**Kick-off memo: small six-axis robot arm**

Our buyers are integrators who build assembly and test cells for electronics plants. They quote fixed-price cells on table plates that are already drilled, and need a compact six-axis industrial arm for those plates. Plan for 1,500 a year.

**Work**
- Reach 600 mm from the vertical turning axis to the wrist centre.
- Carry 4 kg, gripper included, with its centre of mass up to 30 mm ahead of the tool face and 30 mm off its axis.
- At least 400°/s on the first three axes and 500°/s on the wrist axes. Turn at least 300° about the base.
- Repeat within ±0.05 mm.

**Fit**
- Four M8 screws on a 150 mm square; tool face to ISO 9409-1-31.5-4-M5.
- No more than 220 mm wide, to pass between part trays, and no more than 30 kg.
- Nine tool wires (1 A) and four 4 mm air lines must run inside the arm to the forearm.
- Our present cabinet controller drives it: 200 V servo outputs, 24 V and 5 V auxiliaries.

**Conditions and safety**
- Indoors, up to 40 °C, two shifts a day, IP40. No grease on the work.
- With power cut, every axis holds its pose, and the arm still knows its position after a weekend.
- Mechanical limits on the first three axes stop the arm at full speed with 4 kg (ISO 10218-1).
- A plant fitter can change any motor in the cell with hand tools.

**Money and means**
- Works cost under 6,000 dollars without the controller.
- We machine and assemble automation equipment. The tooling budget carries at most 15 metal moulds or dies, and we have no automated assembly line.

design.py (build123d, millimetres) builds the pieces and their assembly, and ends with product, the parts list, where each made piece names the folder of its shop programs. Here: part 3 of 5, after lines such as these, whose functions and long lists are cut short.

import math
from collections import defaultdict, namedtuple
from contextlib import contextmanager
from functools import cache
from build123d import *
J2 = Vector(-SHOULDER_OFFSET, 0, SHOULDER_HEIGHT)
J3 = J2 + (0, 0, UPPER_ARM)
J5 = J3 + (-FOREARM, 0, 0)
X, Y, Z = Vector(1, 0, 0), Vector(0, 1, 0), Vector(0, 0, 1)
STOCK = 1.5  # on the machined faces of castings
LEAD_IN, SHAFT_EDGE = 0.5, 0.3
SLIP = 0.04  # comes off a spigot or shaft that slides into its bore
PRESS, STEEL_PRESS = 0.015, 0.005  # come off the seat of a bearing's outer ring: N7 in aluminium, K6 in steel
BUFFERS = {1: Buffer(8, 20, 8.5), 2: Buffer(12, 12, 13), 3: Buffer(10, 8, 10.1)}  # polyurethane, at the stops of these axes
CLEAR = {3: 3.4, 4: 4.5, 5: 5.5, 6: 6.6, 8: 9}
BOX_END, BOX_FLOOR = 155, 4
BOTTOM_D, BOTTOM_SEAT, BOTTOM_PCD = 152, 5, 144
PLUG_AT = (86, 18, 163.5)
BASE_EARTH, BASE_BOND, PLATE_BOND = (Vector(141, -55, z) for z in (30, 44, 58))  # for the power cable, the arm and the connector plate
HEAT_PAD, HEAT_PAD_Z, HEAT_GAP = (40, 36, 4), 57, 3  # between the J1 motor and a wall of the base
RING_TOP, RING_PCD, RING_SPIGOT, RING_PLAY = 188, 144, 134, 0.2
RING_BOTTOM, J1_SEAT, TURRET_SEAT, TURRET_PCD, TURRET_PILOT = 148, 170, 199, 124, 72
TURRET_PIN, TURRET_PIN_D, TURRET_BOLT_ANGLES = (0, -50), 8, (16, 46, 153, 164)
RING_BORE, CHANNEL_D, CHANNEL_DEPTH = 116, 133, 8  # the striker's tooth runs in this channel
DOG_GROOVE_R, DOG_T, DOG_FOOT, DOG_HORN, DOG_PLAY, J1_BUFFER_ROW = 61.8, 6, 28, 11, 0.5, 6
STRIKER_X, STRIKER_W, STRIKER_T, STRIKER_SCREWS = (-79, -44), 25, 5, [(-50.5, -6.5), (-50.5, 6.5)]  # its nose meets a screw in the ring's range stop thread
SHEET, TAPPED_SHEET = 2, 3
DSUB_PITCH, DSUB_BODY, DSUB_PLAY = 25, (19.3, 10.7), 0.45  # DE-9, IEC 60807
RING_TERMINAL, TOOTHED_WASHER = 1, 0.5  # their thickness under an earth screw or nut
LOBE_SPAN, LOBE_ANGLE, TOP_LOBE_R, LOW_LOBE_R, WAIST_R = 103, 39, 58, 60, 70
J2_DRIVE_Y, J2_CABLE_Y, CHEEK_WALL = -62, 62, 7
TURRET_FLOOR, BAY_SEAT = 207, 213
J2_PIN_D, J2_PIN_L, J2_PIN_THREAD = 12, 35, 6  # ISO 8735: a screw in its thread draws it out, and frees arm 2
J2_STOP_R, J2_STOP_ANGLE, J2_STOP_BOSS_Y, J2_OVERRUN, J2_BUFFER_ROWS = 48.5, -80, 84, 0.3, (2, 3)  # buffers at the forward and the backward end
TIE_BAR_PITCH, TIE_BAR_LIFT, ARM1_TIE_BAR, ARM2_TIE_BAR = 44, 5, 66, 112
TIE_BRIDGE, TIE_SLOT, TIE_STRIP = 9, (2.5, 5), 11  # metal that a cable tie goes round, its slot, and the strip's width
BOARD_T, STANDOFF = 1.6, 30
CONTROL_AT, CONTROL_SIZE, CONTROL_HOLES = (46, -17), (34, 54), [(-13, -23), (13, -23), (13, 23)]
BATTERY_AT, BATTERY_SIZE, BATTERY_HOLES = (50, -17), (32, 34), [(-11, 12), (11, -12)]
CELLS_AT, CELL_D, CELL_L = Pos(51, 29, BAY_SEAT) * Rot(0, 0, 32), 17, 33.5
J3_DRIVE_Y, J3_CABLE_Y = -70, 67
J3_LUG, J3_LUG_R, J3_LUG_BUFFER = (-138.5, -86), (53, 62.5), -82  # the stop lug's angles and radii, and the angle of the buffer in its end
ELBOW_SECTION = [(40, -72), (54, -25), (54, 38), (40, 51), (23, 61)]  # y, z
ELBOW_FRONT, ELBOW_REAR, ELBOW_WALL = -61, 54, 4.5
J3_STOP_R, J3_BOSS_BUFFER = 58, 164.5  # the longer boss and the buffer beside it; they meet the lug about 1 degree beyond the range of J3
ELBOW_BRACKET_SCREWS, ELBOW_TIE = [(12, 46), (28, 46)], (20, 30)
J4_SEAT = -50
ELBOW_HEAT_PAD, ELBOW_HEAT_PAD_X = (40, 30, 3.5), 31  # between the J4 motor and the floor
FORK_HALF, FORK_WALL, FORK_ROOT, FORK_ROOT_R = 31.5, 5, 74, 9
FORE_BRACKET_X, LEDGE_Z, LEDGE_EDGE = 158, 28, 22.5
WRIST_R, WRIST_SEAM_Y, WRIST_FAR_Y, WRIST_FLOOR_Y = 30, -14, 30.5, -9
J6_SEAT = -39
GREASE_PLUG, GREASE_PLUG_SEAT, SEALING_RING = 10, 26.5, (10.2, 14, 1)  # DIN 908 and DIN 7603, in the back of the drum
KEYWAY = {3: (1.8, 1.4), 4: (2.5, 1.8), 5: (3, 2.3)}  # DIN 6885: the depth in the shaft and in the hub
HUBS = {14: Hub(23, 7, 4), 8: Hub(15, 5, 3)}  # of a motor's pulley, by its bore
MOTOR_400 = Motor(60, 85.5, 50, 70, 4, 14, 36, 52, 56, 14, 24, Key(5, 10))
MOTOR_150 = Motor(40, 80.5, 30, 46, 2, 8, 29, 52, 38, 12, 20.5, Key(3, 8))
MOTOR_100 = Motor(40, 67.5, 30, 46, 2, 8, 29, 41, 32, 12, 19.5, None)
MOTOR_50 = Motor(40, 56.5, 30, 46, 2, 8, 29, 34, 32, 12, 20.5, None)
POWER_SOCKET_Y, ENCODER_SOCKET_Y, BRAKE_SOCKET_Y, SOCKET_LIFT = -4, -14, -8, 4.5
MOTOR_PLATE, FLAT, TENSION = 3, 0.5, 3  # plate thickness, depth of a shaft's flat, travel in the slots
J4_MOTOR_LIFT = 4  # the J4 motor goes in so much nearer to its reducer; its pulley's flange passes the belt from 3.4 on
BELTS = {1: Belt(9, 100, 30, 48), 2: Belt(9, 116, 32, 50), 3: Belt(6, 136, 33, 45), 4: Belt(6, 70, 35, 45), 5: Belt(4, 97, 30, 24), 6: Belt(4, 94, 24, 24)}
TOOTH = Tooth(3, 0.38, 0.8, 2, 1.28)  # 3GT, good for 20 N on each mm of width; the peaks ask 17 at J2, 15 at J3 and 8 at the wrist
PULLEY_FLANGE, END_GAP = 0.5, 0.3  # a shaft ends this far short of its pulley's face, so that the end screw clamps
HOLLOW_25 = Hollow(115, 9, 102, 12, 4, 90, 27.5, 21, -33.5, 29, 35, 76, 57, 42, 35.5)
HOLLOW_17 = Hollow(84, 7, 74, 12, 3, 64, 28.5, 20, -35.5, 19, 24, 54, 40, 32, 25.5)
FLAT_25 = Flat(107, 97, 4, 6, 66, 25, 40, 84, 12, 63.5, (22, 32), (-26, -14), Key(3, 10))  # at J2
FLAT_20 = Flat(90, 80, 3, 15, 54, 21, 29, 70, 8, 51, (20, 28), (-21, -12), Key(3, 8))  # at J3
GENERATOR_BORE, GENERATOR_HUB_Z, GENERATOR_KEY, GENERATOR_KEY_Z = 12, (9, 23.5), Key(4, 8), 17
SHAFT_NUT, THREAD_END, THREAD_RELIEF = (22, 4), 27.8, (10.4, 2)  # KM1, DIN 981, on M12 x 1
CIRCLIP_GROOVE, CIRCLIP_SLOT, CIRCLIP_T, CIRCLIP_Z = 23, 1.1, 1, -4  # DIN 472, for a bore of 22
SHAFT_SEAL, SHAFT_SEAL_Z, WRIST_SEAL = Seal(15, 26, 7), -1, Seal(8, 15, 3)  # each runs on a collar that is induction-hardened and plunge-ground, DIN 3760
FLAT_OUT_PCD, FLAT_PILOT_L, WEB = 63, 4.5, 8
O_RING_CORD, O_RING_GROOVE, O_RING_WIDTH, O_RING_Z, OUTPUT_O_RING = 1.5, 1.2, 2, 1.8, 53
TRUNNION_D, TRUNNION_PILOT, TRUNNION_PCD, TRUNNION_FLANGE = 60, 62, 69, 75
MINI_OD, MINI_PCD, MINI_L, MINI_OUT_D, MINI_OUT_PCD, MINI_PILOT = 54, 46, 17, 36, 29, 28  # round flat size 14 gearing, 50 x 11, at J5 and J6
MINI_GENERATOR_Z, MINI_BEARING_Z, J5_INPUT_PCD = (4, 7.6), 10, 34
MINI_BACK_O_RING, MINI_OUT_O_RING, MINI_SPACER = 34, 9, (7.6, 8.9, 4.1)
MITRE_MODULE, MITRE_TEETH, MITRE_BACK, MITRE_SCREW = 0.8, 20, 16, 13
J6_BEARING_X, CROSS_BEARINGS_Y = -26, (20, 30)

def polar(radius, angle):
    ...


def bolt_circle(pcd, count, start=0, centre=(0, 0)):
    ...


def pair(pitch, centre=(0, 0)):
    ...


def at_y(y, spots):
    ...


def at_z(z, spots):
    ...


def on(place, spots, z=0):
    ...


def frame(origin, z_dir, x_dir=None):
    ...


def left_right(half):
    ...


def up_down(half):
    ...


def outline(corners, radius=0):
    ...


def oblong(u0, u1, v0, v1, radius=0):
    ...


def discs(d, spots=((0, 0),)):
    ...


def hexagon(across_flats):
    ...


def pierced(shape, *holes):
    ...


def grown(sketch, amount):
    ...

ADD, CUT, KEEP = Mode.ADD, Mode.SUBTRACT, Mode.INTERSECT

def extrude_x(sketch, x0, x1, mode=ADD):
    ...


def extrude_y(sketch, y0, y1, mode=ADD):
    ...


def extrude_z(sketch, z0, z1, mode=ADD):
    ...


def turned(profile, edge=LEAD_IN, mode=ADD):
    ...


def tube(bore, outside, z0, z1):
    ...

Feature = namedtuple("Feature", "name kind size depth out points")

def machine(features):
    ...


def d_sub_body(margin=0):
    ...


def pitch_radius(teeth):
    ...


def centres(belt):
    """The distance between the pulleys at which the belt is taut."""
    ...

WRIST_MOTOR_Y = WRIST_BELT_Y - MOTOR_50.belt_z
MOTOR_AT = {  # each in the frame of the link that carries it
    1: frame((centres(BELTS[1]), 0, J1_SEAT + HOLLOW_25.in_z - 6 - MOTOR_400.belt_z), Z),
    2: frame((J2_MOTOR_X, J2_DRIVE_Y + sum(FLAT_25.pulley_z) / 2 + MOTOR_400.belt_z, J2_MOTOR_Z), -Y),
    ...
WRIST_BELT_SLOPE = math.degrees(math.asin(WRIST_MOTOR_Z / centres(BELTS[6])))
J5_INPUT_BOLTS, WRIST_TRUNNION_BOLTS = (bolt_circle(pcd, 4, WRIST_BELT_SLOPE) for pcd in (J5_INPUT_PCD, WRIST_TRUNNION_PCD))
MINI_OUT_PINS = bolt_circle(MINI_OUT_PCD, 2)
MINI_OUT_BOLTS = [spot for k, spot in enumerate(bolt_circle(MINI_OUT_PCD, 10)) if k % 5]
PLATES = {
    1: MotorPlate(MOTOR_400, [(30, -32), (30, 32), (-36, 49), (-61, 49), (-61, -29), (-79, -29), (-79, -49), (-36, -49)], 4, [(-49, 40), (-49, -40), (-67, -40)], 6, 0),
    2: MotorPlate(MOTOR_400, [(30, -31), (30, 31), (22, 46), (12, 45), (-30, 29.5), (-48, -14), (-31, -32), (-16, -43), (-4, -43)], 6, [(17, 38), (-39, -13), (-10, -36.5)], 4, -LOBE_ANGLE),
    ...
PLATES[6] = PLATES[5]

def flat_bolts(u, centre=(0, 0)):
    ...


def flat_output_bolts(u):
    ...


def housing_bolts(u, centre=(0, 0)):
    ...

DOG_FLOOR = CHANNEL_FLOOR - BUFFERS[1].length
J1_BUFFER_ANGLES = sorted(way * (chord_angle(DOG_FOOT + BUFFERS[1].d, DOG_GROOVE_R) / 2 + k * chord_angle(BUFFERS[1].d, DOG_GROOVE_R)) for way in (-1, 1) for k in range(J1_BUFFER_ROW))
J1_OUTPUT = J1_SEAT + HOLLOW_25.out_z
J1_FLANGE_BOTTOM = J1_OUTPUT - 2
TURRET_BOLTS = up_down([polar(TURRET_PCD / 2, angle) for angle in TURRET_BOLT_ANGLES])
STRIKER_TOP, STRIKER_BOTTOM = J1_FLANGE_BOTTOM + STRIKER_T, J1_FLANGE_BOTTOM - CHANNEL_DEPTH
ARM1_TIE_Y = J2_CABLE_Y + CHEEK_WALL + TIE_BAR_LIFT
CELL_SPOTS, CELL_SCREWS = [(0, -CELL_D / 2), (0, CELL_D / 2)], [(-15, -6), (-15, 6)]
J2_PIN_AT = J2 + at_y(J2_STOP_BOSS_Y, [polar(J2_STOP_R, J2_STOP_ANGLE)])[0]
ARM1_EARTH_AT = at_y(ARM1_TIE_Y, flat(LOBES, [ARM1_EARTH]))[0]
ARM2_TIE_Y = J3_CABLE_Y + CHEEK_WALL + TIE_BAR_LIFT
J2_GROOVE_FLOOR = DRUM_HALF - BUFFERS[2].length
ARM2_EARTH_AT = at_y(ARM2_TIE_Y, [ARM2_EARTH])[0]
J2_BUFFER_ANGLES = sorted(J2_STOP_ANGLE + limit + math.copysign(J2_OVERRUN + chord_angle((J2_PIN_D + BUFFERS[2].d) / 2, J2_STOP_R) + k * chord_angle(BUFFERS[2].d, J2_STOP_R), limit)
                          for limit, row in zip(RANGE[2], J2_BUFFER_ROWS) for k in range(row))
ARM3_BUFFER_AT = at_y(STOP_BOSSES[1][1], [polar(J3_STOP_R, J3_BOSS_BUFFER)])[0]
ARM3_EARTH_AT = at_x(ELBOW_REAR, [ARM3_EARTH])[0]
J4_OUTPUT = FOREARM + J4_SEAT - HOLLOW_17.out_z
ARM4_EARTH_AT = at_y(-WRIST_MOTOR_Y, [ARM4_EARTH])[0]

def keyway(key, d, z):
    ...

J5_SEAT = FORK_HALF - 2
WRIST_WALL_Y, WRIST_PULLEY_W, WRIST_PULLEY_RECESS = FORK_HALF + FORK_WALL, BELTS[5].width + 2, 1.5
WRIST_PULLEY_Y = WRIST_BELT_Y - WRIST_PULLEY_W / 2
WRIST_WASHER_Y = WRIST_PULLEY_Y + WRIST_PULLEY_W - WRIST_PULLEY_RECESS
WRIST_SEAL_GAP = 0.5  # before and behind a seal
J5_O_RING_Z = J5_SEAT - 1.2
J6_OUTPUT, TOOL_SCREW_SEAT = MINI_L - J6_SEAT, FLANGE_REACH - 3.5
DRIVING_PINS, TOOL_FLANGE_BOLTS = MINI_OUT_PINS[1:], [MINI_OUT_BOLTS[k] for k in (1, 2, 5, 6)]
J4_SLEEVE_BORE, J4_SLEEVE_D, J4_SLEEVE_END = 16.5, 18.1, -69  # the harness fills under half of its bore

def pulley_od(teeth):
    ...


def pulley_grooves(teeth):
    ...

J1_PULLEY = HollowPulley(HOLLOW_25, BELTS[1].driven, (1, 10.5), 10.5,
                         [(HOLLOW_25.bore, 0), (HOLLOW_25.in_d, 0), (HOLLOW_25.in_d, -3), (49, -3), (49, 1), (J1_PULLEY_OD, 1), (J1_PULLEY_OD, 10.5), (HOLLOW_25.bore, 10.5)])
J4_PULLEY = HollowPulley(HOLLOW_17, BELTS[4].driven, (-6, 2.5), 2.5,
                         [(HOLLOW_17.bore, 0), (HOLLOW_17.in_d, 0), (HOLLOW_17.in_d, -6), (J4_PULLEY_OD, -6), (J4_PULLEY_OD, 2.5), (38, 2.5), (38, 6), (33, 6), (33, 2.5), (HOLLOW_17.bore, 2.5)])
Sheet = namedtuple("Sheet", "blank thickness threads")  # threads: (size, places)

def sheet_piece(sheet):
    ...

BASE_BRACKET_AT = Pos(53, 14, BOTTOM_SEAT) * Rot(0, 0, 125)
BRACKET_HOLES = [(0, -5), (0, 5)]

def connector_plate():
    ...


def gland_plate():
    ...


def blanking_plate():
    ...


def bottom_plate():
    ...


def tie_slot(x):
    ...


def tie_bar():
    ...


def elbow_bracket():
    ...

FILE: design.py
def stop_dog():
    """It stands on its foot. The J1 flange keeps it in its groove, and the striker's tooth lies over the shoulder that would lift."""
    shoulder, top = STRIKER_BOTTOM - DOG_PLAY - DOG_FLOOR, J1_FLANGE_BOTTOM - DOG_PLAY - DOG_FLOOR
    return Sheet(outline(left_right([(DOG_FOOT / 2, 0), (DOG_FOOT / 2, shoulder), (DOG_HORN / 2, shoulder), (DOG_HORN / 2, top)]), DOG_PLAY), DOG_T, [])


def motor_bolts(motor):
    return bolt_circle(motor.pcd, motor.bolts, 45)


def motor_plate(axis):
    plate = PLATES[axis]
    with BuildSketch() as slots:
        with Locations(*plate.screws):
            SlotCenterToCenter(TENSION, CLEAR[plate.thread], rotation=plate.slot_angle)
    return Sheet(pierced(outline(plate.corners, plate.radius), discs(plate.motor.pilot + 0.2), discs(CLEAR[4], motor_bolts(plate.motor)), slots.sketch), MOTOR_PLATE, [])


def make_connector_plate():
    return sheet_piece(connector_plate())


def make_gland_plate():
    return sheet_piece(gland_plate())


def make_blanking_plate():
    return sheet_piece(blanking_plate())


def make_bottom_plate():
    return sheet_piece(bottom_plate())


def make_tie_bar():
    return sheet_piece(tie_bar())


def make_elbow_bracket():
    return sheet_piece(elbow_bracket())


def make_stop_dog():
    return sheet_piece(stop_dog())


def make_j1_motor_plate():
    return sheet_piece(motor_plate(1))


def make_j2_motor_plate():
    return sheet_piece(motor_plate(2))


def make_j3_motor_plate():
    return sheet_piece(motor_plate(3))


def make_j4_motor_plate():
    return sheet_piece(motor_plate(4))


def make_wrist_motor_plate():
    return sheet_piece(motor_plate(5))


# An L bracket: the foot lies on z = 0 from x = toe, and the leg's outer face stands at x = back.
Bracket = namedtuple("Bracket", "toe foot_half leg_half back height holes hole_d slotted")
CABLE_BRACKET = Bracket(-5, 9.5, TIE_STRIP / 2, 23, 27, BRACKET_HOLES, CLEAR[3], True)
BATTERY_BRACKET = Bracket(-20, 11, 11, CELL_D / 2 + SHEET, 40, CELL_SCREWS, CLEAR[4], False)
BEND_R = 2
CELL_Z = SHEET + BEND_R


def bracket_plan(bracket, end):
    """Seen from above, with the leg running on to x = end."""
    neck = [(bracket.toe + 10, bracket.foot_half), (bracket.toe + 15, bracket.leg_half)] if bracket.leg_half < bracket.foot_half else []
    return pierced(outline(up_down([(bracket.toe, bracket.foot_half), *neck, (end, bracket.leg_half)])), discs(bracket.hole_d, bracket.holes))


def bracket_blank(bracket, end):
    return pierced(bracket_plan(bracket, end), *[tie_slot(end - TIE_BRIDGE - TIE_SLOT[0])] * bracket.slotted)


def l_bracket(bracket):
    inner = bracket.back - SHEET
    with BuildPart() as piece:
        with BuildSketch(Plane.XZ) as section:
            Polygon((bracket.toe, 0), (bracket.back, 0), (bracket.back, bracket.height), (inner, bracket.height), (inner, SHEET), (bracket.toe, SHEET), align=None)
            fillet(section.vertices().sort_by_distance((inner, SHEET, 0))[0], BEND_R)
            fillet(section.vertices().sort_by_distance((bracket.back, 0, 0))[0], BEND_R + SHEET)
        extrude(amount=bracket.foot_half, both=True)
        extrude_z(bracket_plan(bracket, bracket.back), 0, bracket.height, KEEP)
        if bracket.slotted:
            extrude_x(Rot(0, 0, 90) * tie_slot(bracket.height - TIE_BRIDGE - TIE_SLOT[0]), inner, bracket.back, CUT)
    return piece.part


def make_cable_bracket():
    return l_bracket(CABLE_BRACKET)


def make_battery_bracket():
    return l_bracket(BATTERY_BRACKET)


BOARD_R, BOARD_HOLE = 3, 3.2


def bare_board(size, holes):
    return sheet_piece(Sheet(pierced(oblong(-size[0] / 2, size[0] / 2, -size[1] / 2, size[1] / 2, BOARD_R), discs(BOARD_HOLE, holes)), BOARD_T, []))


def make_control_board():
    return bare_board(CONTROL_SIZE, CONTROL_HOLES)


def make_battery_board():
    return bare_board(BATTERY_SIZE, BATTERY_HOLES)


# ---------------------------------------------------------------- bought units

def d_shape(d):
    return pierced(discs(d), oblong(d / 2 - FLAT, d, -d, d))


def octagon(size, corner):
    h = size / 2
    return outline(up_down([(h, h - corner), (h - corner, h), (corner - h, h), (-h, h - corner)]))


def make_motor(motor):
    """Stator, bearings and encoder. The mounting face is z = 0; the sockets stand on +x and open toward the tail."""
    h, cap = motor.frame / 2, 18 - motor.length
    with BuildPart() as case:
        extrude_z(oblong(-h, h, -h, h, motor.frame / 10), -7, 0)
        extrude_z(octagon(motor.frame, motor.frame / 8), cap, -7)
        turned(tube(0, motor.frame - 4, -motor.length, cap + 2), 2)
        extrude_z(discs(motor.pilot), 0, 2.5)
        extrude_z(oblong(h - 6, h + 2 * SOCKET_LIFT, -19, 1, 1), -motor.socket, 12 - motor.socket)
        extrude_z(discs(4, motor_bolts(motor)), -7, 0, CUT)
        extrude_z(discs(motor.shaft + 0.06), cap - 8, 3, CUT)
        extrude_z(discs(h + 1), cap + 6, -12, CUT)
    return case.part


def make_rotor(motor):
    cap = 18 - motor.length
    with BuildPart() as rotor:
        extrude_z(discs(motor.shaft), cap - 7, MOTOR_PLATE)
        extrude_z(d_shape(motor.shaft), MOTOR_PLATE, motor.shaft_l)
        extrude_z(discs(motor.frame / 2), cap + 6.1, -12.1)
        if motor.key:  # opposite the flat
            way = keyway(motor.key, motor.shaft, motor.belt_z)
            extrude_x(way.size, -motor.shaft / 2, way.depth - motor.shaft / 2, CUT)
    return rotor.part


def make_brake(motor):
    """Coil and springs, on a flange that shares the motor's screws. Drawn in the motor's frame."""
    z = MOTOR_PLATE
    with BuildPart() as body:
        with BuildSketch(Plane.XY.offset(z)):
            for k in range(motor.bolts // 2):
                SlotCenterToCenter(motor.pcd, 7.4, rotation=45 + 90 * k)
        extrude(amount=3)
        turned(tube(0, motor.brake_d, z, z + motor.brake_l))
        extrude_z(oblong(10, motor.frame / 2 + 8, BRAKE_SOCKET_Y - 4, BRAKE_SOCKET_Y + 4), z + 1, z + 8)
        extrude_z(discs(CLEAR[4], motor_bolts(motor)), z, z + 3, CUT)
        extrude_z(discs(motor.shaft + 4.1), z, z + motor.brake_l, CUT)
        extrude_z(discs(motor.brake_d - 7), z + 1.4, z + 3.6, CUT)
    return body.part


def make_brake_disc(motor):
    with BuildPart() as disc:
        extrude_z(discs(motor.shaft + 4), MOTOR_PLATE + 0.5, MOTOR_PLATE + 8)
        extrude_z(discs(motor.brake_d - 8), MOTOR_PLATE + 1.5, MOTOR_PLATE + 3.5)
        extrude_z(d_shape(motor.shaft), 0, 20, CUT)
    return disc.part


def keyed_bore(d, key):
    with BuildSketch() as bore:
        Circle(d / 2)
        if key:
            add(oblong(0, d / 2 + KEYWAY[key.size][1], -key.size / 2, key.size / 2))
    return bore.sketch


def hub_screw_z(axis):
    return BELTS[axis].width / 2 + 0.5 + PULLEY_FLANGE + HUBS[PLATES[axis].motor.shaft].length / 2


def make_motor_pulley(axis):
    """Flanged, with two set screws in its hub. The middle of the belt is z = 0."""
    belt, motor = BELTS[axis], PLATES[axis].motor
    hub, half, od = HUBS[motor.shaft], belt.width / 2 + 0.5, pulley_od(belt.driver)
    with BuildPart() as pulley:
        extrude_z(pierced(discs(od), pulley_grooves(belt.driver)), -half, half)
        for k in (-1, 1):
            extrude_z(discs(round(od + 2.5)), k * half, k * (half + PULLEY_FLANGE))
        extrude_z(discs(hub.d), half, half + PULLEY_FLANGE + hub.length)
        extrude_z(Rot(0, 0, 180) * keyed_bore(motor.shaft, motor.key), -20, 20, CUT)
        for across in (extrude_x, extrude_y):
            across(discs(hub.screw, [(0, hub_screw_z(axis))]), 0, hub.d, CUT)
    return pulley.part


def make_input_pulley(axis, u):
    """Without flanges, so that its belt slides off sideways."""
    teeth = BELTS[axis].driven
    with BuildPart() as pulley:
        extrude_z(pierced(discs(pulley_od(teeth)), pulley_grooves(teeth), keyed_bore(10, u.key)), *u.pulley_z)
    return pulley.part


def make_wrist_pulley():
    teeth, face = BELTS[5].driven, WRIST_PULLEY_Y + WRIST_PULLEY_W
    with BuildPart() as pulley:
        extrude_z(pierced(discs(pulley_od(teeth)), pulley_grooves(teeth), d_shape(6)), WRIST_PULLEY_Y, face)
        extrude_z(discs(10), WRIST_WASHER_Y, face, CUT)
    return pulley.part


def make_belt(belt):
    """Round the motor's pulley at the origin and the driven one on +x."""
    span, r0, r1 = centres(belt), pitch_radius(belt.driver), pitch_radius(belt.driven)
    wrap = math.acos((r0 - r1) / span)
    run = span * math.sin(wrap)

    def point(s, h):
        if s < r1 * wrap:
            return span + (r1 + h) * math.cos(s / r1), (r1 + h) * math.sin(s / r1)
        s -= r1 * wrap
        if s < run:
            return span + (r1 + h) * math.cos(wrap) - s * math.sin(wrap), (r1 + h) * math.sin(wrap) + s * math.cos(wrap)
        angle = wrap + (s - run) / r0
        return (r0 + h) * math.cos(angle), (r0 + h) * math.sin(angle)

    root, tip, top = 0.45 * TOOTH.groove, 0.2 * TOOTH.groove, -TOOTH.land - 0.85 * TOOTH.depth
    steps = [(k * TOOTH.pitch + u, h) for k in range(belt.teeth) for u, h in ((-root, -TOOTH.land), (-tip, top), (tip, top), (root, -TOOTH.land))]
    a, b = point(r1 * wrap, TOOTH.back), point(r1 * wrap + run, TOOTH.back)
    with BuildPart() as band:
        with BuildSketch():
            with BuildLine():
                ThreePointArc((a[0], -a[1]), (span + r1 + TOOTH.back, 0), a)
                Line(a, b)
                ThreePointArc(b, (-r0 - TOOTH.back, 0), (b[0], -b[1]))
                Line((b[0], -b[1]), (a[0], -a[1]))
            make_face()
            add(outline(up_down([point(s, h) for s, h in steps if 0 < s < belt.teeth * TOOTH.pitch / 2])), mode=CUT)
        extrude(amount=belt.width / 2, both=True)
    return band.part


def drilled_ring(profile, *holes, edge=0.3):
    """A turned part of a bought unit. holes: (diameter, places, from z, to z)."""
    with BuildPart() as ring:
        turned(profile, edge)
        for d, spots, z0, z1 in holes:
            extrude_z(discs(d, spots), z0, z1, CUT)
    return ring.part


def hollow_output_threads(u):
    return u.thread, bolt_circle(u.out_pcd, 12), u.out_z, u.out_z - 1.5 * u.thread


def hollow_input_threads(u):
    return 3, bolt_circle(u.in_pcd, 6), u.in_z, u.in_z + 4.5


def make_hollow_housing(u):
    top = u.out_z - 2.5
    return drilled_ring([(u.shaft + 0.1, -u.depth), (u.body - SLIP, -u.depth), (u.body - SLIP, 0), (u.od, 0), (u.od, u.flange), (u.body, u.flange), (u.body, top), (u.out_d + 0.1, top), (u.out_d + 0.1, 12.1),
                         (u.out_d + 5, 12.1), (u.out_d + 5, 7.9), (u.out_d + 0.1, 7.9), (u.out_d + 0.1, 2), (u.shaft + 0.1, 2), (u.shaft + 0.1, -7.9), (0.7 * u.body + 0.5, -7.9), (0.7 * u.body + 0.5, -17.1), (u.shaft + 0.1, -17.1)],
                        (u.thread + 0.5, bolt_circle(u.pcd, u.bolts), 0, u.flange))


def make_hollow_output(u):
    d = u.out_d - SLIP
    return drilled_ring([(u.shaft + 1, 2.3), (d, 2.3), (d, 8), (d + 4, 8), (d + 4, 12), (d, 12), (d, u.out_z), (u.shaft + 1, u.out_z)], hollow_output_threads(u), edge=LEAD_IN)


def make_hollow_input(u):
    return drilled_ring([(u.bore, u.in_z), (u.in_d - SLIP, u.in_z), (u.in_d - SLIP, -u.depth - 0.4), (u.shaft, -u.depth - 0.4), (u.shaft, -17), (0.7 * u.body, -17), (0.7 * u.body, -8), (u.shaft, -8),
                         (u.shaft, u.out_z - 1), (u.bore, u.out_z - 1)], hollow_input_threads(u), edge=LEAD_IN)


def flat_threads(u):
    return u.thread, [(x, -y) for x, y in flat_bolts(u)], 0, 7


def flat_output_threads(u):
    return 4, flat_output_bolts(u), u.length, u.length - 6.6


def make_flat_housing(u):
    """Outer ring of the crossed roller bearing, with the hat-shaped flexspline. The mouth of its pilot leads an O-ring in."""
    mouth, race, top, hat = u.pilot + 0.8, u.out_d + 0.1, u.teeth_z[1], FLAT_PILOT_L + 0.5
    return drilled_ring([(mouth, 0), (u.od, 0), (u.od, u.ring), (race, u.ring), (race, 16.1), (u.out_d + 5, 16.1), (u.out_d + 5, 9.9), (race, 9.9), (race, hat + 1), (u.teeth_d + 0.6, hat + 1),
                         (u.teeth_d + 0.6, top), (u.teeth_d - 0.6, top), (u.teeth_d - 0.6, hat), (u.pilot, hat), (u.pilot, 0.8)], flat_threads(u), edge=0.15)


def make_flat_output(u):
    """Inner ring of the bearing, with the circular spline. The longer unit ends in a flange behind its teeth."""
    d, bore, (low, top), z = u.out_d - SLIP, u.teeth_d + 0.8, u.teeth_z, FLAT_PILOT_L + 2
    end = [(40, u.length), (40, top + 0.5), (bore, top + 0.5)] if u.length > top + 1 else [(bore, u.length)]
    return drilled_ring([(bore + 2, z), (d, z), (d, 10), (u.out_d + 4, 10), (u.out_d + 4, 16), (d, 16), (d, u.length), *end, (bore, low), (bore + 2, low)], flat_output_threads(u), edge=LEAD_IN)


def make_flat_generator(u):
    """The shaft nut lies in a recess of its plug, with room for a socket."""
    d, (low, top), (shoulder, seat), recess = u.teeth_d - 0.8, u.teeth_z, GENERATOR_HUB_Z, SHAFT_NUT[0] + 7
    with BuildPart() as plug:
        turned([(0, shoulder), (22, shoulder), (22, low), (d, low), (d, top), (recess, top), (recess, seat), (0, seat)], 0.2)
        extrude_z(keyed_bore(GENERATOR_BORE, GENERATOR_KEY), shoulder, seat, CUT)
    return plug.part


MINI_THREADS = (3, bolt_circle(MINI_PCD, 6, 30), 0, 7)
MINI_OUT_THREADS = (3, MINI_OUT_BOLTS, MINI_L, MINI_L - 6)
MINI_SCREW_SEAT = 11


def make_mini_housing():
    return drilled_ring([(MINI_PILOT, 0), (MINI_OD - SLIP, 0), (MINI_OD - SLIP, MINI_L - 2), (36.1, MINI_L - 2), (36.1, 13.1), (38.5, 13.1), (38.5, 10.9), (36.1, 10.9), (36.1, 2.4), (MINI_PILOT, 2.4)],
                        MINI_THREADS, (CLEAR[3], bolt_circle(MINI_PCD, 6), 0, MINI_L), (6, bolt_circle(MINI_PCD, 6), MINI_SCREW_SEAT, MINI_L), edge=LEAD_IN)


def make_mini_output():
    d, seat = MINI_OUT_D - SLIP, BEARINGS["684"].outside - STEEL_PRESS
    return drilled_ring([(7.6, 9), (34.8, 9), (34.8, 2.8), (d, 2.8), (d, 11), (38, 11), (38, 13), (d, 13), (d, MINI_L), (seat, MINI_L), (seat, MINI_BEARING_Z), (7.6, MINI_BEARING_Z)],
                        MINI_OUT_THREADS, (3.02, MINI_OUT_PINS, MINI_L, MINI_L - 5), edge=LEAD_IN)


def make_mini_generator():
    """It lies between the shaft's collar and the inner ring of the 684 bearing. Its back is dished."""
    (low, step), nose, dish = MINI_GENERATOR_Z, MINI_BEARING_Z - 0.15, MINI_PILOT + 1
    with BuildPart() as plug:
        turned([(4.2, low), (dish, low), (dish, 2.7), (34.6, 2.7), (34.6, 7.5), (12, 7.5), (12, 8.4), (5.4, 8.4), (5.4, nose), (4.2, nose)], 0.15)
        extrude_z(d_shape(6), 0, step, CUT)
    return plug.part


def make_mitre_gear():
    """Straight teeth; the apex of the pitch cone is the origin."""
    m, r, toe = MITRE_MODULE, MITRE_MODULE * MITRE_TEETH / 2, 0.68
    heel = lambda h: (r + h * m / math.sqrt(2), r - h * m / math.sqrt(2))
    gap = up_down([polar(heel(h)[0] / heel(h)[1], math.degrees(half * m / heel(h)[0])) for h, half in ((-1.25, 0.55), (-0.5, 0.68), (0, 0.85), (0.5, 1.08), (1.3, 1.58))])
    (tip_r, tip_z), (root_r, root_z) = heel(1), heel(-1.8)
    with BuildPart(mode=Mode.PRIVATE) as space:
        loft([Plane.XY.offset(z) * outline([(u * z, v * z) for u, v in gap]) for z in (4, 10)], ruled=True)
    with BuildPart() as gear:
        turned([(6, toe * root_z), (2 * toe * root_r, toe * root_z), (2 * toe * tip_r, toe * tip_z), (2 * tip_r, tip_z), (2 * root_r, root_z), (12, root_z), (12, MITRE_BACK), (6, MITRE_BACK)], 0)
        with PolarLocations(0, MITRE_TEETH):
            add(space.part, mode=CUT)
        extrude_x(discs(3, [(0, MITRE_SCREW)]), 0, 7, CUT)
    return gear.part


Bearing = namedtuple("Bearing", "bore outside width split")
BEARINGS = {"6900": Bearing(10, 22, 6, 13.8), "686": Bearing(6, 13, 5, 8.2), "684": Bearing(4, 9, 4, 5.6), "6812": Bearing(60, 78, 10, 68), "6806": Bearing(30, 42, 7, 35)}


def make_inner_ring(b):
    z = b.width / 2
    return drilled_ring([(b.bore, 0), (b.split, 0), (b.split, z - 0.6), (b.split + 1.2, z), (b.split, z + 0.6), (b.split, b.width), (b.bore, b.width)], edge=0.15)


def make_outer_ring(b):
    z, d = b.width / 2, b.split + 0.1
    return drilled_ring([(d, 0), (b.outside, 0), (b.outside, b.width), (d, b.width), (d, z + 0.6), (d + 1.2, z), (d, z - 0.6)])


def make_shaft_seal(seal):
    """Its back lies on z = 0, and its lip looks toward the grease."""
    d, outside, w = seal
    heel, skin = d + 0.3 * w, 0.2 * w
    return drilled_ring([(heel, 0), (outside, 0), (outside, w), (outside - 2 * skin, w), (outside - 2 * skin, skin), (heel + 0.3 * w, skin), (heel + 0.3 * w, 0.85 * w), (d + 0.15 * w, 0.85 * w),
                         (d, 0.72 * w), (d, 0.64 * w), (heel, 0.3 * w)], edge=0)


def make_o_ring(bore):
    with BuildPart() as ring:
        Torus((bore + O_RING_CORD) / 2, O_RING_CORD / 2)
    return ring.part


def make_key(key):
    with BuildPart() as piece:
        Box(key.size, key.size, key.length, align=(Align.MIN, Align.CENTER, Align.CENTER))
    return piece.part


def make_shaft_nut():
    outside, height = SHAFT_NUT
    with BuildPart() as nut:
        turned([(GENERATOR_BORE, 0), (17, 0), (outside, 1.4), (outside, height), (GENERATOR_BORE, height)], SHAFT_EDGE)
        with PolarLocations(outside / 2, 4):
            Box(4, 3, 2 * height, mode=CUT)
    return nut.part


def make_circlip():
    """As it lies in its groove."""
    r, gap, lugs = CIRCLIP_GROOVE / 2, 5.1, pair(9.1, (0, -8.1))
    with BuildPart() as ring:
        with BuildSketch():
            add(pierced(discs(CIRCLIP_GROOVE), discs(19, [(0, -0.5)])))
            add(discs(4.4, lugs))
            add(oblong(-gap / 2, gap / 2, -r - 1, 0), mode=CUT)
            add(discs(2, lugs), mode=CUT)
        extrude(amount=CIRCLIP_T)
    return ring.part


def make_ring(bore, outside, length):
    return drilled_ring(tube(bore, outside, 0, length), edge=0)


def make_dowel(d, length, pull_thread=None):
    """ISO 8734, or ISO 8735 with a thread to pull it by; the chamfered end, on z = 0, goes in first."""
    lead = {3: 0.5, 8: 1.6, 12: 2.5}[d]
    with BuildPart() as pin:
        turned([(0, 0), (d - 2 * lead * math.tan(math.radians(15)), 0), (d, lead), (d, length), (0, length)], 0)
        fillet(pin.edges().sort_by(Axis.Z)[-1], 0.08 * d)
        if pull_thread:
            machine([Feature("pulling thread", "tap", pull_thread, d, Z, [Z * length])])
    return pin.part


def make_pad(size):
    with BuildPart() as pad:
        Box(*size, align=(Align.CENTER, Align.CENTER, Align.MIN))
    return pad.part


def make_buffer(buffer):
    return drilled_ring(tube(0, buffer.d, 0, buffer.length), edge=LEAD_IN)


HEADS = {  # diameters up the head, and the key size
    ("ISO4762", 3): ([(5.5, 0), (5.5, 2.7), (5, 3)], 2.5), ("ISO4762", 4): ([(7, 0), (7, 3.6), (6.3, 4)], 3),
    ("ISO4762", 5): ([(8.5, 0), (8.5, 4.5), (7.7, 5)], 4), ("ISO4762", 6): ([(10, 0), (10, 5.4), (9, 6)], 5),
    ("ISO7380", 3): ([(5.7, 0), (5.7, 0.25), (5.2, 0.66), (2.5, 1.65)], 2), ("ISO7380", 4): ([(7.6, 0), (7.6, 0.33), (6.9, 0.88), (3.1, 2.2)], 2.5),
    ("ISO7045", 3): ([(5.6, 0), (5.6, 1.1), (3.2, 2.4)], None), ("ISO7045", 4): ([(8, 0), (8, 1.4), (4.9, 3.1)], None),
}
WASHERS = {3: (3.2, 7, 0.5), 4: (4.3, 9, 0.8), 6: (6.4, 12, 1.6)}  # ISO 7089
END_WASHERS = {3: (3.2, 9, 0.8), 4: (4.3, 14, 1.5)}


def make_screw(standard, d, length):
    head, key = HEADS[standard, d]
    top = head[-1][1]
    with BuildPart() as screw:
        turned([(0, -length), (0.76 * d, -length), (d, 0.12 * d - length), (d, 0), *head, (0, top)], 0)
        with BuildSketch(Plane.XY.offset(top)):
            if key:
                RegularPolygon(key / 2, 6, major_radius=False)
            else:
                Rectangle(d, d / 5)
                Rectangle(d / 5, d)
        extrude(amount=-0.55 * top, mode=CUT)
    return screw.part


def toothed_washer():
    """M4, DIN 6797 A."""
    with BuildSketch() as washer:
        Circle(3.2)
        with PolarLocations(3.2, 8):
            Rectangle(1.4, 1.4)
    return washer.sketch


def make_earth_screw():
    with BuildPart() as screw:
        add(Pos(0, 0, TOOTHED_WASHER) * make_screw("ISO7045", 4, 8))
        extrude_z(toothed_washer(), 0, TOOTHED_WASHER)
    return screw.part


def make_earth_nut():
    with BuildPart() as nut:
        extrude_z(toothed_washer(), 0, TOOTHED_WASHER)
        extrude_z(hexagon(7), TOOTHED_WASHER, TOOTHED_WASHER + 3.2)
        Hole(2)
    return nut.part


def make_set_screw(d):
    with BuildPart() as screw:
        turned([(0, -d), (0.76 * d, -d), (d, -0.88 * d), (d, 0), (0, 0)], 0)
        extrude_z(hexagon(d / 2), -0.4 * d, 0, CUT)
    return screw.part


def make_standoff():
    with BuildPart() as post:
        extrude_z(hexagon(5.5), 0, STANDOFF)
        extrude_z(discs(3), -6, 0)
        extrude_z(discs(3), STANDOFF - 8, STANDOFF, CUT)
    return post.part


JACK_POST_H, JACK_THREAD = 5, (2.845, 0.635)  # 4-40 UNC


def make_jack_post():
    with BuildPart() as post:
        extrude_z(hexagon(4.75), 0, JACK_POST_H)
        extrude_z(discs(3), -5, 0)
        extrude_z(discs(JACK_THREAD[0]), 1, JACK_POST_H, CUT)
    return post.part


def make_earth_stud():
    return drilled_ring([(0, 0), (4, 0), (4, 9.5), (3, 10), (0, 10)], edge=0)


def make_screw_plug():
    with BuildPart() as plug:
        turned([(0, -8), (24, -8), (24, 0), (29, 0), (29, 3.5), (0, 3.5)], 1)
        extrude_z(hexagon(10), -2, 4, CUT)
    return plug.part


def make_grease_plug():
    with BuildPart() as plug:
        turned([(0, -8), (GREASE_PLUG, -8), (GREASE_PLUG, 0), (14, 0), (14, 3), (0, 3)])
        extrude_z(hexagon(5), -2, 3, CUT)
    return plug.part


def make_grommet():
    return drilled_ring([(0, -1.5), (51, -1.5), (51, 0), (48, 0), (48, 5), (50, 5), (48, 6.5), (44, 6.5), (44, 0.5), (0, 0.5)], edge=0)


GLAND_L = 37


def make_gland(cable):
    """Closed on a cable of this diameter."""
    with BuildPart() as gland:
        turned([(0, -9), (25, -9), (25, 0), (35, 0), (35, 3), (26, 3), (26, 14), (29.5, 14), (29.5, 31), (27.5, 35), (23, GLAND_L), (0, GLAND_L)], 0)
        for z0, z1 in ((3, 9), (14, 29)):
            extrude_z(outline(bolt_circle(34.6, 6), 3), z0, z1)
        turned([(0, -9), (20, -9), (20, 14), (cable, 16), (cable, GLAND_L - 3), (19, GLAND_L - 3), (19, GLAND_L), (0, GLAND_L)], 0, CUT)
    return gland.part


def make_nut(d, across_flats, height):
    with BuildPart() as nut:
        extrude_z(hexagon(across_flats), 0, height)
        Hole(d / 2)
    return nut.part


UNION_IN, FITTING_L = 11, 11
USER_TUBE, INNER_TUBE = 4, 3  # the user's tubes, and the 3 x 0.5 ones inside the arm, which take J4's twist


def make_union():
    with BuildPart() as union:
        turned([(0, -UNION_IN), (9, -UNION_IN), (9, -8), (12, -8), (12, 13), (7, 13), (7, 15), (10, 15), (10, 18), (0, 18)], 0.3)
        extrude_z(hexagon(14), 0, 5)
        Hole(2)
    return union.part


def make_fitting(tube):
    key = (tube + 1) / 2
    with BuildPart() as fitting:
        turned([(key, -3.5), (5, -3.5), (5, 0), (7.8, 0), (7.8, 8.5), (6, 8.5), (6, 9.5), (7.6, 9.5), (7.6, FITTING_L), (tube, FITTING_L), (tube, 1), (key, 1)], 0.3)
        extrude_z(hexagon(key), -3.5, 1, CUT)
    return fitting.part


def make_d_sub():
    with BuildPart() as socket:
        extrude_z(pierced(oblong(-15.5, 15.5, -6.25, 6.25, 1), discs(3.1, pair(DSUB_PITCH))), 0, 1)
        extrude_z(outline(left_right([(7.4, -4), (8.8, 4)]), 2), 1, 7)
        extrude_z(d_sub_body(), -4, 0)
        extrude_z(discs(1, [(2.77 * (k - 2), 1.42) for k in range(5)] + [(2.77 * (k - 1.5), -1.42) for k in range(4)]), 3, 7, CUT)
    return socket.part


def make_lamp_body():
    return drilled_ring([(0, -10), (8, -10), (8, 0), (12, 0), (12, 7), (0, 7)])


def make_lamp_lens():
    with BuildPart() as lens:
        extrude_z(discs(10.5), 7, 14)
        fillet(lens.edges().sort_by(Axis.Z)[-1], 4.5)
    return lens.part


def make_cell():
    return drilled_ring(tube(0, CELL_D, 0, CELL_L), edge=LEAD_IN)


def make_cell_tie():
    r, back, half = CELL_D / 2, BATTERY_BRACKET.back, BATTERY_BRACKET.leg_half
    with BuildSketch() as loop:
        with BuildLine():
            Line((-r, 0), (-r, r))
            arc = CenterArc((0, r), r, 180, -125)
            Polyline(arc @ 1, (back, half + 0.6), (back, 0))
            mirror(about=Plane.XZ)
        make_face()
    with BuildPart() as tie:
        extrude_z(pierced(grown(loop.sketch, 1), loop.sketch), 0, 3.6)
        extrude_z(oblong(-r - 5, -r - 1, -3, 3), -1, 4.6)
    return tie.part


# ---------------------------------------------------------------- where each copy lies, in the order of assembly

# Screws and nuts that hold a link, reducer, motor, gear or pulley go in with thread locker, which has no join of its own
# A glued bearing ring is set on its shaft with retaining compound.
PLACES, JOINS, STEPS, NAMED = defaultdict(list), [], [[]], {}
BODIES = defaultdict(list, base=[])
LINKS = ["base", "turret", "upper arm", "elbow", "forearm", "wrist", "flange"]
CARRIER = {1: "base", 2: "turret", 3: "upper arm", 4: "elbow", 5: "forearm", 6: "forearm"}
LINK_ORIGIN = {"base": Vector(), "turret": Vector(), "upper arm": J2, "elbow": J3, "forearm": J5}
AXES = {1: (Vector(), Z), 2: (J2, Y), 3: (J3, Y), 4: (J3, -X), 5: (J5, Y), 6: (J5, -X)}
SIZE_NAME = {MOTOR_400: "400 W", MOTOR_150: "150 W", MOTOR_100: "100 W", MOTOR_50: "50 W"}
BRAKE_NAME = {**SIZE_NAME, MOTOR_100: SIZE_NAME[MOTOR_50]}
BUFFER_NAME = {1: "J1 buffer", 2: "J2 buffer", 3: "Buffer"}


def xyz(v):
    return [round(c, 4) + 0 for c in v]


def direction(place, v):
    return (place * Pos(v)).position - place.position


def lay(piece, body, place):
    PLACES[piece].append(place)
    BODIES[body].append(f"{piece}-{len(PLACES[piece])}")
    return BODIES[body][-1]


def put(copies, way=None, travel=60, **words):
    STEPS[-1].append({"put": list(copies), **({"from": xyz(way), "travel": travel} if way else {}), **words})
    return copies


def fit(piece, body, place, way=None, travel=60, **words):
    return put([lay(piece, body, place)], way, travel, **words)[0]


def screws(piece, body, points, out, travel=30):
    return put([lay(piece, body, frame(p, out)) for p in points], out, travel)


def bolt(piece, body, place, spots, z, sense=1, travel=30):
    return screws(piece, body, on(place, spots, z), direction(place, Z) * sense, travel)


@contextmanager
def aside(name):
    """What is built aside, as a group."""
    STEPS.append([])
    yield "@" + name
    steps = STEPS.pop()
    STEPS[-1].append({"group": name, "steps": steps})


@contextmanager
def bench(name, way=None, travel=60, **words):
    """What is built aside, and then goes in as one."""
    with aside(name) as group:
        yield
    put([group], way, travel, **words)


def fit_bearing(size, place, way, seat, seat_body, shaft_body):
    outer, inner = put([lay(f"Bearing {size} outer", seat_body, place), lay(f"Bearing {size} inner", shaft_body, place)], way)
    JOINS.append([outer, seat, "press"])
    return inner


def fit_set_screw(body, place, bore, d=3, flat_depth=FLAT):
    screws(f"Set screw M{d}x{d}", body, on(place, [(bore / 2 - flat_depth + d, 0)]), direction(place, X), 6 * d - 2)


def fit_key(key, body, place, d, z):
    fit(f"Key {key.size}x{key.length}", body, place * Pos(d / 2 - KEYWAY[key.size][0], 0, z), direction(place, X), 15)


def fit_end_screw(body, place, d, z, sense=1):
    bolt(f"End washer M{d}", body, place, [(0, 0)], z, sense)
    bolt(f"Button screw M{d}x{2 * d}", body, place, [(0, 0)], z + sense * END_WASHERS[d][2], sense)


def fit_buffer(axis, link, casting, floor, out, travel=20):
    JOINS.append([fit(BUFFER_NAME[axis], link, frame(floor, out), out, travel), casting, "glue"])


def motor_place(axis):
    return Pos(LINK_ORIGIN[CARRIER[axis]]) * MOTOR_AT[axis]


def belt_place(axis):
    """At the motor's pulley, with x toward the driven one."""
    place = motor_place(axis) * Pos(0, 0, PLATES[axis].motor.belt_z)
    out, toward = direction(place, Z), AXES[axis][0] - place.position
    return frame(place.position, out, (toward - out * toward.dot(out)).normalized())


def driven_place(axis):
    """At the driven pulley, with x, and its key or flat, away from the motor."""
    return belt_place(axis) * Pos(centres(BELTS[axis]), 0)


def fit_belt(axis):
    # Endless: it is looped over the pulleys, and tensioned by sliding the motor plate
    NAMED[axis, "belt"] = fit(f"J{axis} belt", CARRIER[axis], belt_place(axis), in_place="threaded")


def fit_motor(axis, plate_name, way=None, travel=100, screw_side=1, **words):
    plate, belt, place, link, rotor = PLATES[axis], BELTS[axis], motor_place(axis), CARRIER[axis], f"J{axis} motor"
    motor, out = plate.motor, direction(place, Z)
    pulley = belt_place(axis) * Rot(0, 0, 180 / belt.driver * ((belt.teeth + belt.driver) % 2))
    shaft = pulley * Pos(0, 0, -motor.belt_z)
    with bench(f"J{axis} motor unit", way, travel, **words):
        NAMED[axis, "motor"] = put([lay(f"Motor {SIZE_NAME[motor]}", link, place), lay(f"Rotor {SIZE_NAME[motor]}", rotor, shaft)])
        fit(plate_name, link, place, out)
        NAMED[axis, "brake"] = put([lay(f"Brake {BRAKE_NAME[motor]}", link, place), lay(f"Brake disc {BRAKE_NAME[motor]}", rotor, shaft)], out)
        bolt("Cap screw M4x12", link, place, motor_bolts(motor), MOTOR_PLATE + 3)
        if motor.key:
            fit_key(motor.key, rotor, pulley * Rot(0, 0, 180), motor.shaft, 0)
        NAMED[axis, "driver"] = fit(f"J{axis} motor pulley", rotor, pulley, out, 30)
        for angle, flat_depth in ((0, FLAT), (90, 0)):
            fit_set_screw(rotor, pulley * Pos(0, 0, hub_screw_z(axis)) * Rot(0, 0, angle), motor.shaft, HUBS[motor.shaft].screw, flat_depth)
        if axis == 1:
            JOINS.append([fit("Heat pad", link, frame((place.position.X, -motor.frame / 2, HEAT_PAD_Z), -Y), -Y), NAMED[axis, "motor"][0], "glue"])
    face = MOTOR_PLATE if screw_side > 0 else 0
    bolt(f"Washer M{plate.thread}", link, place, plate.screws, face, screw_side)
    bolt(f"Cap screw M{plate.thread}x{12 if plate.thread == 6 else 10}", link, place, plate.screws, face + screw_side * WASHERS[plate.thread][2], screw_side)
    if (axis, "belt") not in NAMED:
        fit_belt(axis)


def fit_hollow_unit(axis, unit, pulley, place, flange_screw, pulley_screw):
    out, shaft = direction(place, Z), f"J{axis} input"
    turning = place * Pos(0, 0, unit.in_z) * Rot(180, 0, 0)
    with bench(f"J{axis} reducer", out, 80):
        housing, output, generator = put([lay(f"J{axis} reducer housing", LINKS[axis - 1], place), lay(f"J{axis} reducer output", LINKS[axis], place), lay(f"J{axis} reducer input", shaft, place)])
        NAMED[axis, "driven"] = fit(f"J{axis} pulley", shaft, turning, -out)
        bolt(pulley_screw, shaft, turning, bolt_circle(unit.in_pcd, 6), pulley.screw_seat)
    NAMED[axis, "reducer"] = [generator, output]
    bolt(flange_screw, LINKS[axis - 1], place, bolt_circle(unit.pcd, unit.bolts), unit.flange)
    fit_belt(axis)  # the harness will pass through it

def fit_fork_joint(axis, link_name, u, drive_y, cable_y, buffers):
    """J2 or J3: the link is lowered into the fork with its reducer. Trunnion and input housing centre it before any screw goes in."""
    centre, fork, link, shaft = AXES[axis][0], LINKS[axis - 1], LINKS[axis], f"J{axis} input"
    near, far = frame(centre + Y * drive_y, Y), frame(centre + Y * cable_y, -Y)
    turning = frame(near.position, Y, direction(driven_place(axis), X))
    with bench(link, Z, 140):
        casting = fit(link_name, link, Pos(centre))
        for floor, out in buffers:
            fit_buffer(axis, link, casting, centre + floor, out)
        fit_bearing("6900", near * Pos(0, 0, u.length), -Y, casting, link, shaft)
        fit(f"O ring {OUTPUT_O_RING}", link, near * Pos(0, 0, u.length + O_RING_GROOVE / 2), -Y)
        housing, output = put([lay(f"J{axis} reducer housing", fork, near), lay(f"J{axis} reducer output", link, near)], -Y)
        bolt("Cap screw M4x10", link, near, flat_output_bolts(u), u.length + 4.5, travel=130)
        fit_bearing("6812", far * Pos(0, 0, 1.5), Y, casting, link, fork)
    fit("Trunnion", fork, far, Y)
    with bench(f"J{axis} keyed shaft", -Y, 80):
        spindle = fit(f"J{axis} input shaft", shaft, turning)
        fit_key(GENERATOR_KEY, shaft, turning, GENERATOR_BORE, GENERATOR_KEY_Z)
        NAMED[axis, "reducer"] = [fit(f"J{axis} wave generator", shaft, turning, Y), output]
        fit("Shaft nut", shaft, turning * Pos(0, 0, GENERATOR_HUB_Z[1]), Y, 30)
    with bench(f"J{axis} sealed housing", -Y, 50):
        seat = fit(f"J{axis} input housing", fork, near)
        JOINS.append([fit_bearing("6900", near * Pos(0, 0, -10), Y, seat, fork, shaft), spindle, "glue"])
        fit("Bore circlip", fork, near * Pos(0, 0, CIRCLIP_Z), Y, 20)
        JOINS.append([fit("Shaft seal", fork, near * Pos(0, 0, SHAFT_SEAL_Z), Y), seat, "press"])
        fit(f"O ring {u.pilot - 3}", fork, near * Pos(0, 0, O_RING_Z), Y, 15)
    bolt(f"Cap screw M{u.thread}x12", fork, near, flat_threads(u)[1], -CHEEK_WALL, -1)
    bolt("Cap screw M3x8", fork, far, bolt_circle(TRUNNION_PCD, 4, 45), -10, -1)
    bolt("Cap screw M3x8", fork, near, housing_bolts(u), -10, -1)
    face, back = u.pulley_z
    fit(f"Spacer 10x{-10 - back}", shaft, near * Pos(0, 0, back), -Y)
    fit_key(u.key, shaft, turning, 10, (face + back) / 2)
    NAMED[axis, "driven"] = fit(f"J{axis} input pulley", shaft, turning, -Y, 30)
    fit_end_screw(shaft, near, 4, face, -1)


def fit_mini_unit(axis, place, clock, turning, way):
    """J5 or J6: the unit's maker presses the 684 into the bare output ring, on an anvil inside its cup, before the wave generator goes in and the crossed roller bearing is closed."""
    shaft, out = f"J{axis} input", direction(place, Z)
    with bench(f"J{axis} reducer", way):
        with aside(f"J{axis} output ring") as ring:
            output = fit(f"J{axis} reducer output", LINKS[axis], frame(place.position, out, clock))
            fit_bearing("684", place * Pos(0, 0, MINI_BEARING_Z), out, output, LINKS[axis], shaft)
            generator = fit(f"J{axis} wave generator", shaft, frame(place.position, out, direction(turning, X)), -out, 30)
        put([lay(f"J{axis} reducer housing", LINKS[axis - 1], place), ring])
        fit("Outer ring spacer", LINKS[axis], place * Pos(0, 0, MINI_BEARING_Z + BEARINGS["684"].width), out, 15)
        fit(f"O ring {MINI_OUT_O_RING}", LINKS[axis], place * Pos(0, 0, MINI_L + O_RING_GROOVE / 2), out, 15)
    NAMED[axis, "reducer"] = [generator, output]


def fit_wrist_seal(place, bearing, seat):
    JOINS.extend([seal, seat, "press"] for seal in bolt("Wrist seal", "forearm", place, [(0, 0)], bearing - WRIST_SEAL_GAP, -1))


HERE = Location()
PANEL = frame(X * (BOX_END + TAPPED_SHEET), X)  # the connector plate's outer face
FORE_BRACKET_AT = frame(J5 + (FORE_BRACKET_X, WRIST_MOTOR_Y + SHEET, -LEDGE_Z), -Y, Z)
ALONG_LOBES = Vector(polar(1, -LOBE_ANGLE)[0], 0, polar(1, -LOBE_ANGLE)[1])
TIE_BARS_AT = [frame(J2 + ALONG_LOBES * ARM1_TIE_BAR + Y * ARM1_TIE_Y, Y, ALONG_LOBES.cross(Y)), frame(J2 + (0, ARM2_TIE_Y, ARM2_TIE_BAR), Y)]
EARTHS = {"base": ("Base-1", BASE_BOND, X), "turret": ("Arm 1-1", ARM1_EARTH_AT, Y), "upper arm": ("Arm 2-1", J2 + ARM2_EARTH_AT, Y),
          "elbow": ("Arm 3-1", J3 + ARM3_EARTH_AT, X), "forearm": ("Arm 4-1", J5 + ARM4_EARTH_AT, -Y)}  # casting, seat and the screw's axis


def fit_base_and_turret():
    fit("Base", "base", HERE)
    ring = fit("Base ring", "base", HERE, Z)
    fit("Stop dog", "base", frame((RING_BORE / 2, 0, DOG_FLOOR), X), Z, 40)
    for floor in at_z(DOG_FLOOR, [polar(DOG_GROOVE_R, angle) for angle in J1_BUFFER_ANGLES]):
        fit_buffer(1, "base", ring, floor, Z, 40)
    bolt("Cap screw M5x20", "base", HERE, bolt_circle(RING_PCD, 8, 22.5), RING_TOP - 7)
    fit("Screw plug", "base", Pos(PLUG_AT), Z)
    fit_hollow_unit(1, HOLLOW_25, J1_PULLEY, Pos(0, 0, J1_SEAT), "Cap screw M4x16", "Cap screw M3x14")
    # The motor slides in beside its wall, is pushed over to squeeze the heat pad, and is screwed on through the open foot.
    fit_motor(1, "J1 motor plate", screw_side=-1, path=[[0, 2, 0], [160, 0, 0]])
    fit("J1 sleeve", "turret", Pos(0, 0, J1_OUTPUT), Z, 90)
    with bench("turret flange", Z, 60):
        flange = fit("J1 flange", "turret", HERE)
        JOINS.append([fit("Dowel 8x14", "turret", frame((*TURRET_PIN, TURRET_SEAT + 5), -Z), -Z), flange, "press"])
        fit("J1 striker", "turret", HERE, -Z)
        bolt("Washer M4", "turret", HERE, STRIKER_SCREWS, J1_FLANGE_BOTTOM, -1)
        screws("Cap screw M4x10", "turret", at_z(J1_FLANGE_BOTTOM - WASHERS[4][2], STRIKER_SCREWS), -Z)
    bolt("Cap screw M4x10", "turret", HERE, bolt_circle(HOLLOW_25.out_pcd, 12), TURRET_SEAT - 2.5)
    fit("Arm 1", "turret", HERE, Z)
    bolt("Cap screw M5x16", "turret", HERE, TURRET_BOLTS, TURRET_FLOOR - STOCK, travel=200)


def fit_arm():
    fit_fork_joint(2, "Arm 2", FLAT_25, J2_DRIVE_Y, J2_CABLE_Y, [(at, Y) for at in at_y(J2_GROOVE_FLOOR, [polar(J2_STOP_R, angle) for angle in J2_BUFFER_ANGLES])])
    JOINS.append([fit("Pull dowel", "turret", frame(J2_PIN_AT - Y * J2_PIN_L, Y), Y), "Arm 1-1", "press"])
    fit_buffer(3, "upper arm", "Arm 2-1", J3 + at_y(J3_DRIVE_Y - 1, [polar(J3_STOP_R, J3_LUG_BUFFER)])[0], Y)
    fit_fork_joint(3, "Arm 3", FLAT_20, J3_DRIVE_Y, J3_CABLE_Y, [(ARM3_BUFFER_AT + Y * (BUFFERS[3].length + 0.5), -Y)])
    fit_hollow_unit(4, HOLLOW_17, J4_PULLEY, frame(J3 + X * J4_SEAT, -X, Z), "Cap screw M3x12", "Cap screw M3x6")
    output = frame(J5 + X * J4_OUTPUT, -X)
    sleeve = fit("J4 sleeve", "forearm", output, -X, 90)
    JOINS.extend([mouth, sleeve, "glue"] for mouth in bolt("J4 bell mouth", "forearm", output, [(0, 0)], J4_SLEEVE_END, -1, 70))
    fit("Arm 4", "forearm", Pos(J5), -X)
    bolt("Cap screw M3x12", "forearm", output, bolt_circle(HOLLOW_17.out_pcd, 12), 8.5, travel=230)
    fit("Blind grommet", "forearm", frame(J5 + X * FORK_ROOT, X), -X, 120)


def fit_wrist():
    near, far, nose = frame(J5, -Y), frame(J5, Y), frame(J5, -X)
    j5_input, cross = (frame(J5, Y * k, direction(driven_place(axis), X)) for axis, k in ((5, -1), (6, 1)))
    j6_input, tool = frame(J5, -X, Vector(0, *polar(1, WRIST_BELT_SLOPE - 180 / MITRE_TEETH))), frame(J5, -X, Z)
    with bench("wrist", -X, 80):
        body = fit("Wrist body", "wrist", Pos(J5))
        fit_mini_unit(5, frame(J5 - Y * J5_SEAT, Y), X, j5_input, -Y)
        bolt("Cap screw M3x8", "wrist", far, MINI_OUT_BOLTS, WRIST_FLOOR_Y, travel=60)
        ring = fit_bearing("686", nose * Pos(0, 0, -J6_BEARING_X - 5), -X, body, "wrist", "J6 input")
        JOINS.append([ring, fit("J6 shaft", "J6 input", j6_input, -X, 70), "glue"])
        fit("Spacer 6x5", "J6 input", nose * Pos(0, 0, MITRE_BACK), path=[[18, 0, 0], [0, 50, 0]])
        fit("Mitre gear", "J6 input", j6_input, path=[[12, 0, 0], [0, 50, 0]])
        fit_set_screw("J6 input", j6_input * Pos(0, 0, MITRE_SCREW), 6)
        fit("J6 retainer", "wrist", nose, -X)
        fit(f"O ring {MINI_BACK_O_RING}", "wrist", nose * Pos(0, 0, -J6_SEAT - O_RING_GROOVE / 2), -X)
        fit_mini_unit(6, nose * Pos(0, 0, -J6_SEAT), Z, j6_input, -X)
        bolt("Cap screw M3x16", "wrist", nose, bolt_circle(MINI_PCD, 6), MINI_SCREW_SEAT - J6_SEAT)
        with bench("tool flange", -X, 60):
            flange = fit("Tool flange", "flange", tool)
            JOINS.extend([pin, flange, "press"] for pin in bolt("Dowel 3x8", "flange", tool, DRIVING_PINS, J6_OUTPUT + 4, -1))
        bolt("Cap screw M3x10", "flange", tool, TOOL_FLANGE_BOLTS, TOOL_SCREW_SEAT)
        fit("J5 housing", "forearm", near, -Y)
        fit_bearing("6806", far * Pos(0, 0, WRIST_FAR_Y - 7), Y, body, "wrist", "forearm")
        screws("Sealing ring", "wrist", [J5 + X * GREASE_PLUG_SEAT], X)
        screws("Grease plug", "wrist", [J5 + X * (GREASE_PLUG_SEAT + SEALING_RING[2])], X)
    with bench("J5 input", -Y, 60):
        housing = fit("J5 input housing", "forearm", near)
        ring = fit_bearing("686", near * Pos(0, 0, CROSS_BEARINGS_Y[1]), Y, housing, "forearm", "J5 input")
        fit_wrist_seal(near, CROSS_BEARINGS_Y[1], housing)
        JOINS.append([ring, fit("J5 shaft", "J5 input", j5_input, Y), "glue"])
        fit(f"O ring {MINI_PILOT - 3}", "forearm", near * Pos(0, 0, J5_O_RING_Z), Y, 20)
    with bench("wrist trunnion", Y, 60):
        trunnion, (inner, outer) = fit("Wrist trunnion", "forearm", far), CROSS_BEARINGS_Y
        rings = [fit_bearing("686", far * Pos(0, 0, outer), -Y, trunnion, "forearm", "J6 cross shaft")]
        fit("Spacer 6x5", "J6 cross shaft", far * Pos(0, 0, inner + 5), -Y)
        rings.append(fit_bearing("686", far * Pos(0, 0, inner), -Y, trunnion, "forearm", "J6 cross shaft"))
        fit_wrist_seal(far, inner, trunnion)
        spindle = fit("Cross shaft", "J6 cross shaft", cross, -Y)
        JOINS.extend([ring, spindle, "glue"] for ring in rings)
        fit("Mitre gear", "J6 cross shaft", cross, -Y)
        fit_set_screw("J6 cross shaft", cross * Pos(0, 0, MITRE_SCREW), 6)
    bolt("Button screw M3x12", "forearm", near, MINI_THREADS[1], WRIST_WALL_Y)
    for axis, shaft, place, turning, bolts in ((5, "J5 input", near, j5_input, J5_INPUT_BOLTS), (6, "J6 cross shaft", far, cross, WRIST_TRUNNION_BOLTS)):
        bolt("Button screw M3x6", "forearm", place, bolts, WRIST_WALL_Y + 2)
        fit("Spacer 6x3", shaft, place * Pos(0, 0, WRIST_PULLEY_Y - 3), direction(place, Z))
        NAMED[axis, "driven"] = fit("Wrist pulley", shaft, turning, direction(place, Z), 30)
        fit_end_screw(shaft, place, 3, WRIST_WASHER_Y)


def fit_cable_holds():
    fit("Cable bracket", "forearm", FORE_BRACKET_AT, Y)
    bolt("Cap screw M3x8", "forearm", FORE_BRACKET_AT, BRACKET_HOLES, 0, -1)
    rear = frame(J3 + X * ELBOW_REAR, X)
    fit("Elbow bracket", "elbow", rear, X)
    bolt("Button screw M3x6", "elbow", rear, ELBOW_BRACKET_SCREWS, SHEET)
    for link, place in zip(("turret", "upper arm"), TIE_BARS_AT):
        fit("Tie bar", link, place, Y)
        bolt("Button screw M3x6", link, place, pair(TIE_BAR_PITCH), SHEET)
    with bench("bottom plate", -Z, 60):
        fit("Bottom plate", "base", Pos(0, 0, BOTTOM_SEAT - TAPPED_SHEET))
        fit("Cable bracket", "base", BASE_BRACKET_AT, Z)
        bolt("Button screw M3x5", "base", BASE_BRACKET_AT, BRACKET_HOLES, SHEET)
    bolt("Button screw M3x8", "base", HERE, bolt_circle(BOTTOM_PCD, 4, 45), BOTTOM_SEAT - TAPPED_SHEET, -1)


def fit_motors():
    """The harness lies in the arm by now: its earth rings are screwed down, and each motor is plugged as it goes in."""
    for link, (_, seat, out) in EARTHS.items():
        screws("Earth screw", link, [seat + out * RING_TERMINAL], out)
    fit_motor(2, "J2 motor plate", -Y, 130)
    fit_motor(3, "J3 motor plate", -Y, 130)
    JOINS.append([fit("Elbow heat pad", "elbow", Pos(J3 + (ELBOW_HEAT_PAD_X, 0, ELBOW_SECTION[0][1] + ELBOW_WALL)), path=[[0, 0, 2], [60, 0, 0]]), "Arm 3-1", "glue"])
    # The motor's pulley goes into the slack belt; pressing the motor down tightens the belt and squeezes the heat pad.
    fit_motor(4, "J4 motor plate", screw_side=-1, path=[[0, 0, J4_MOTOR_LIFT], [100, 0, 0]])
    fit_motor(5, "Wrist motor plate", -Y)
    fit_motor(6, "Wrist motor plate", Y)
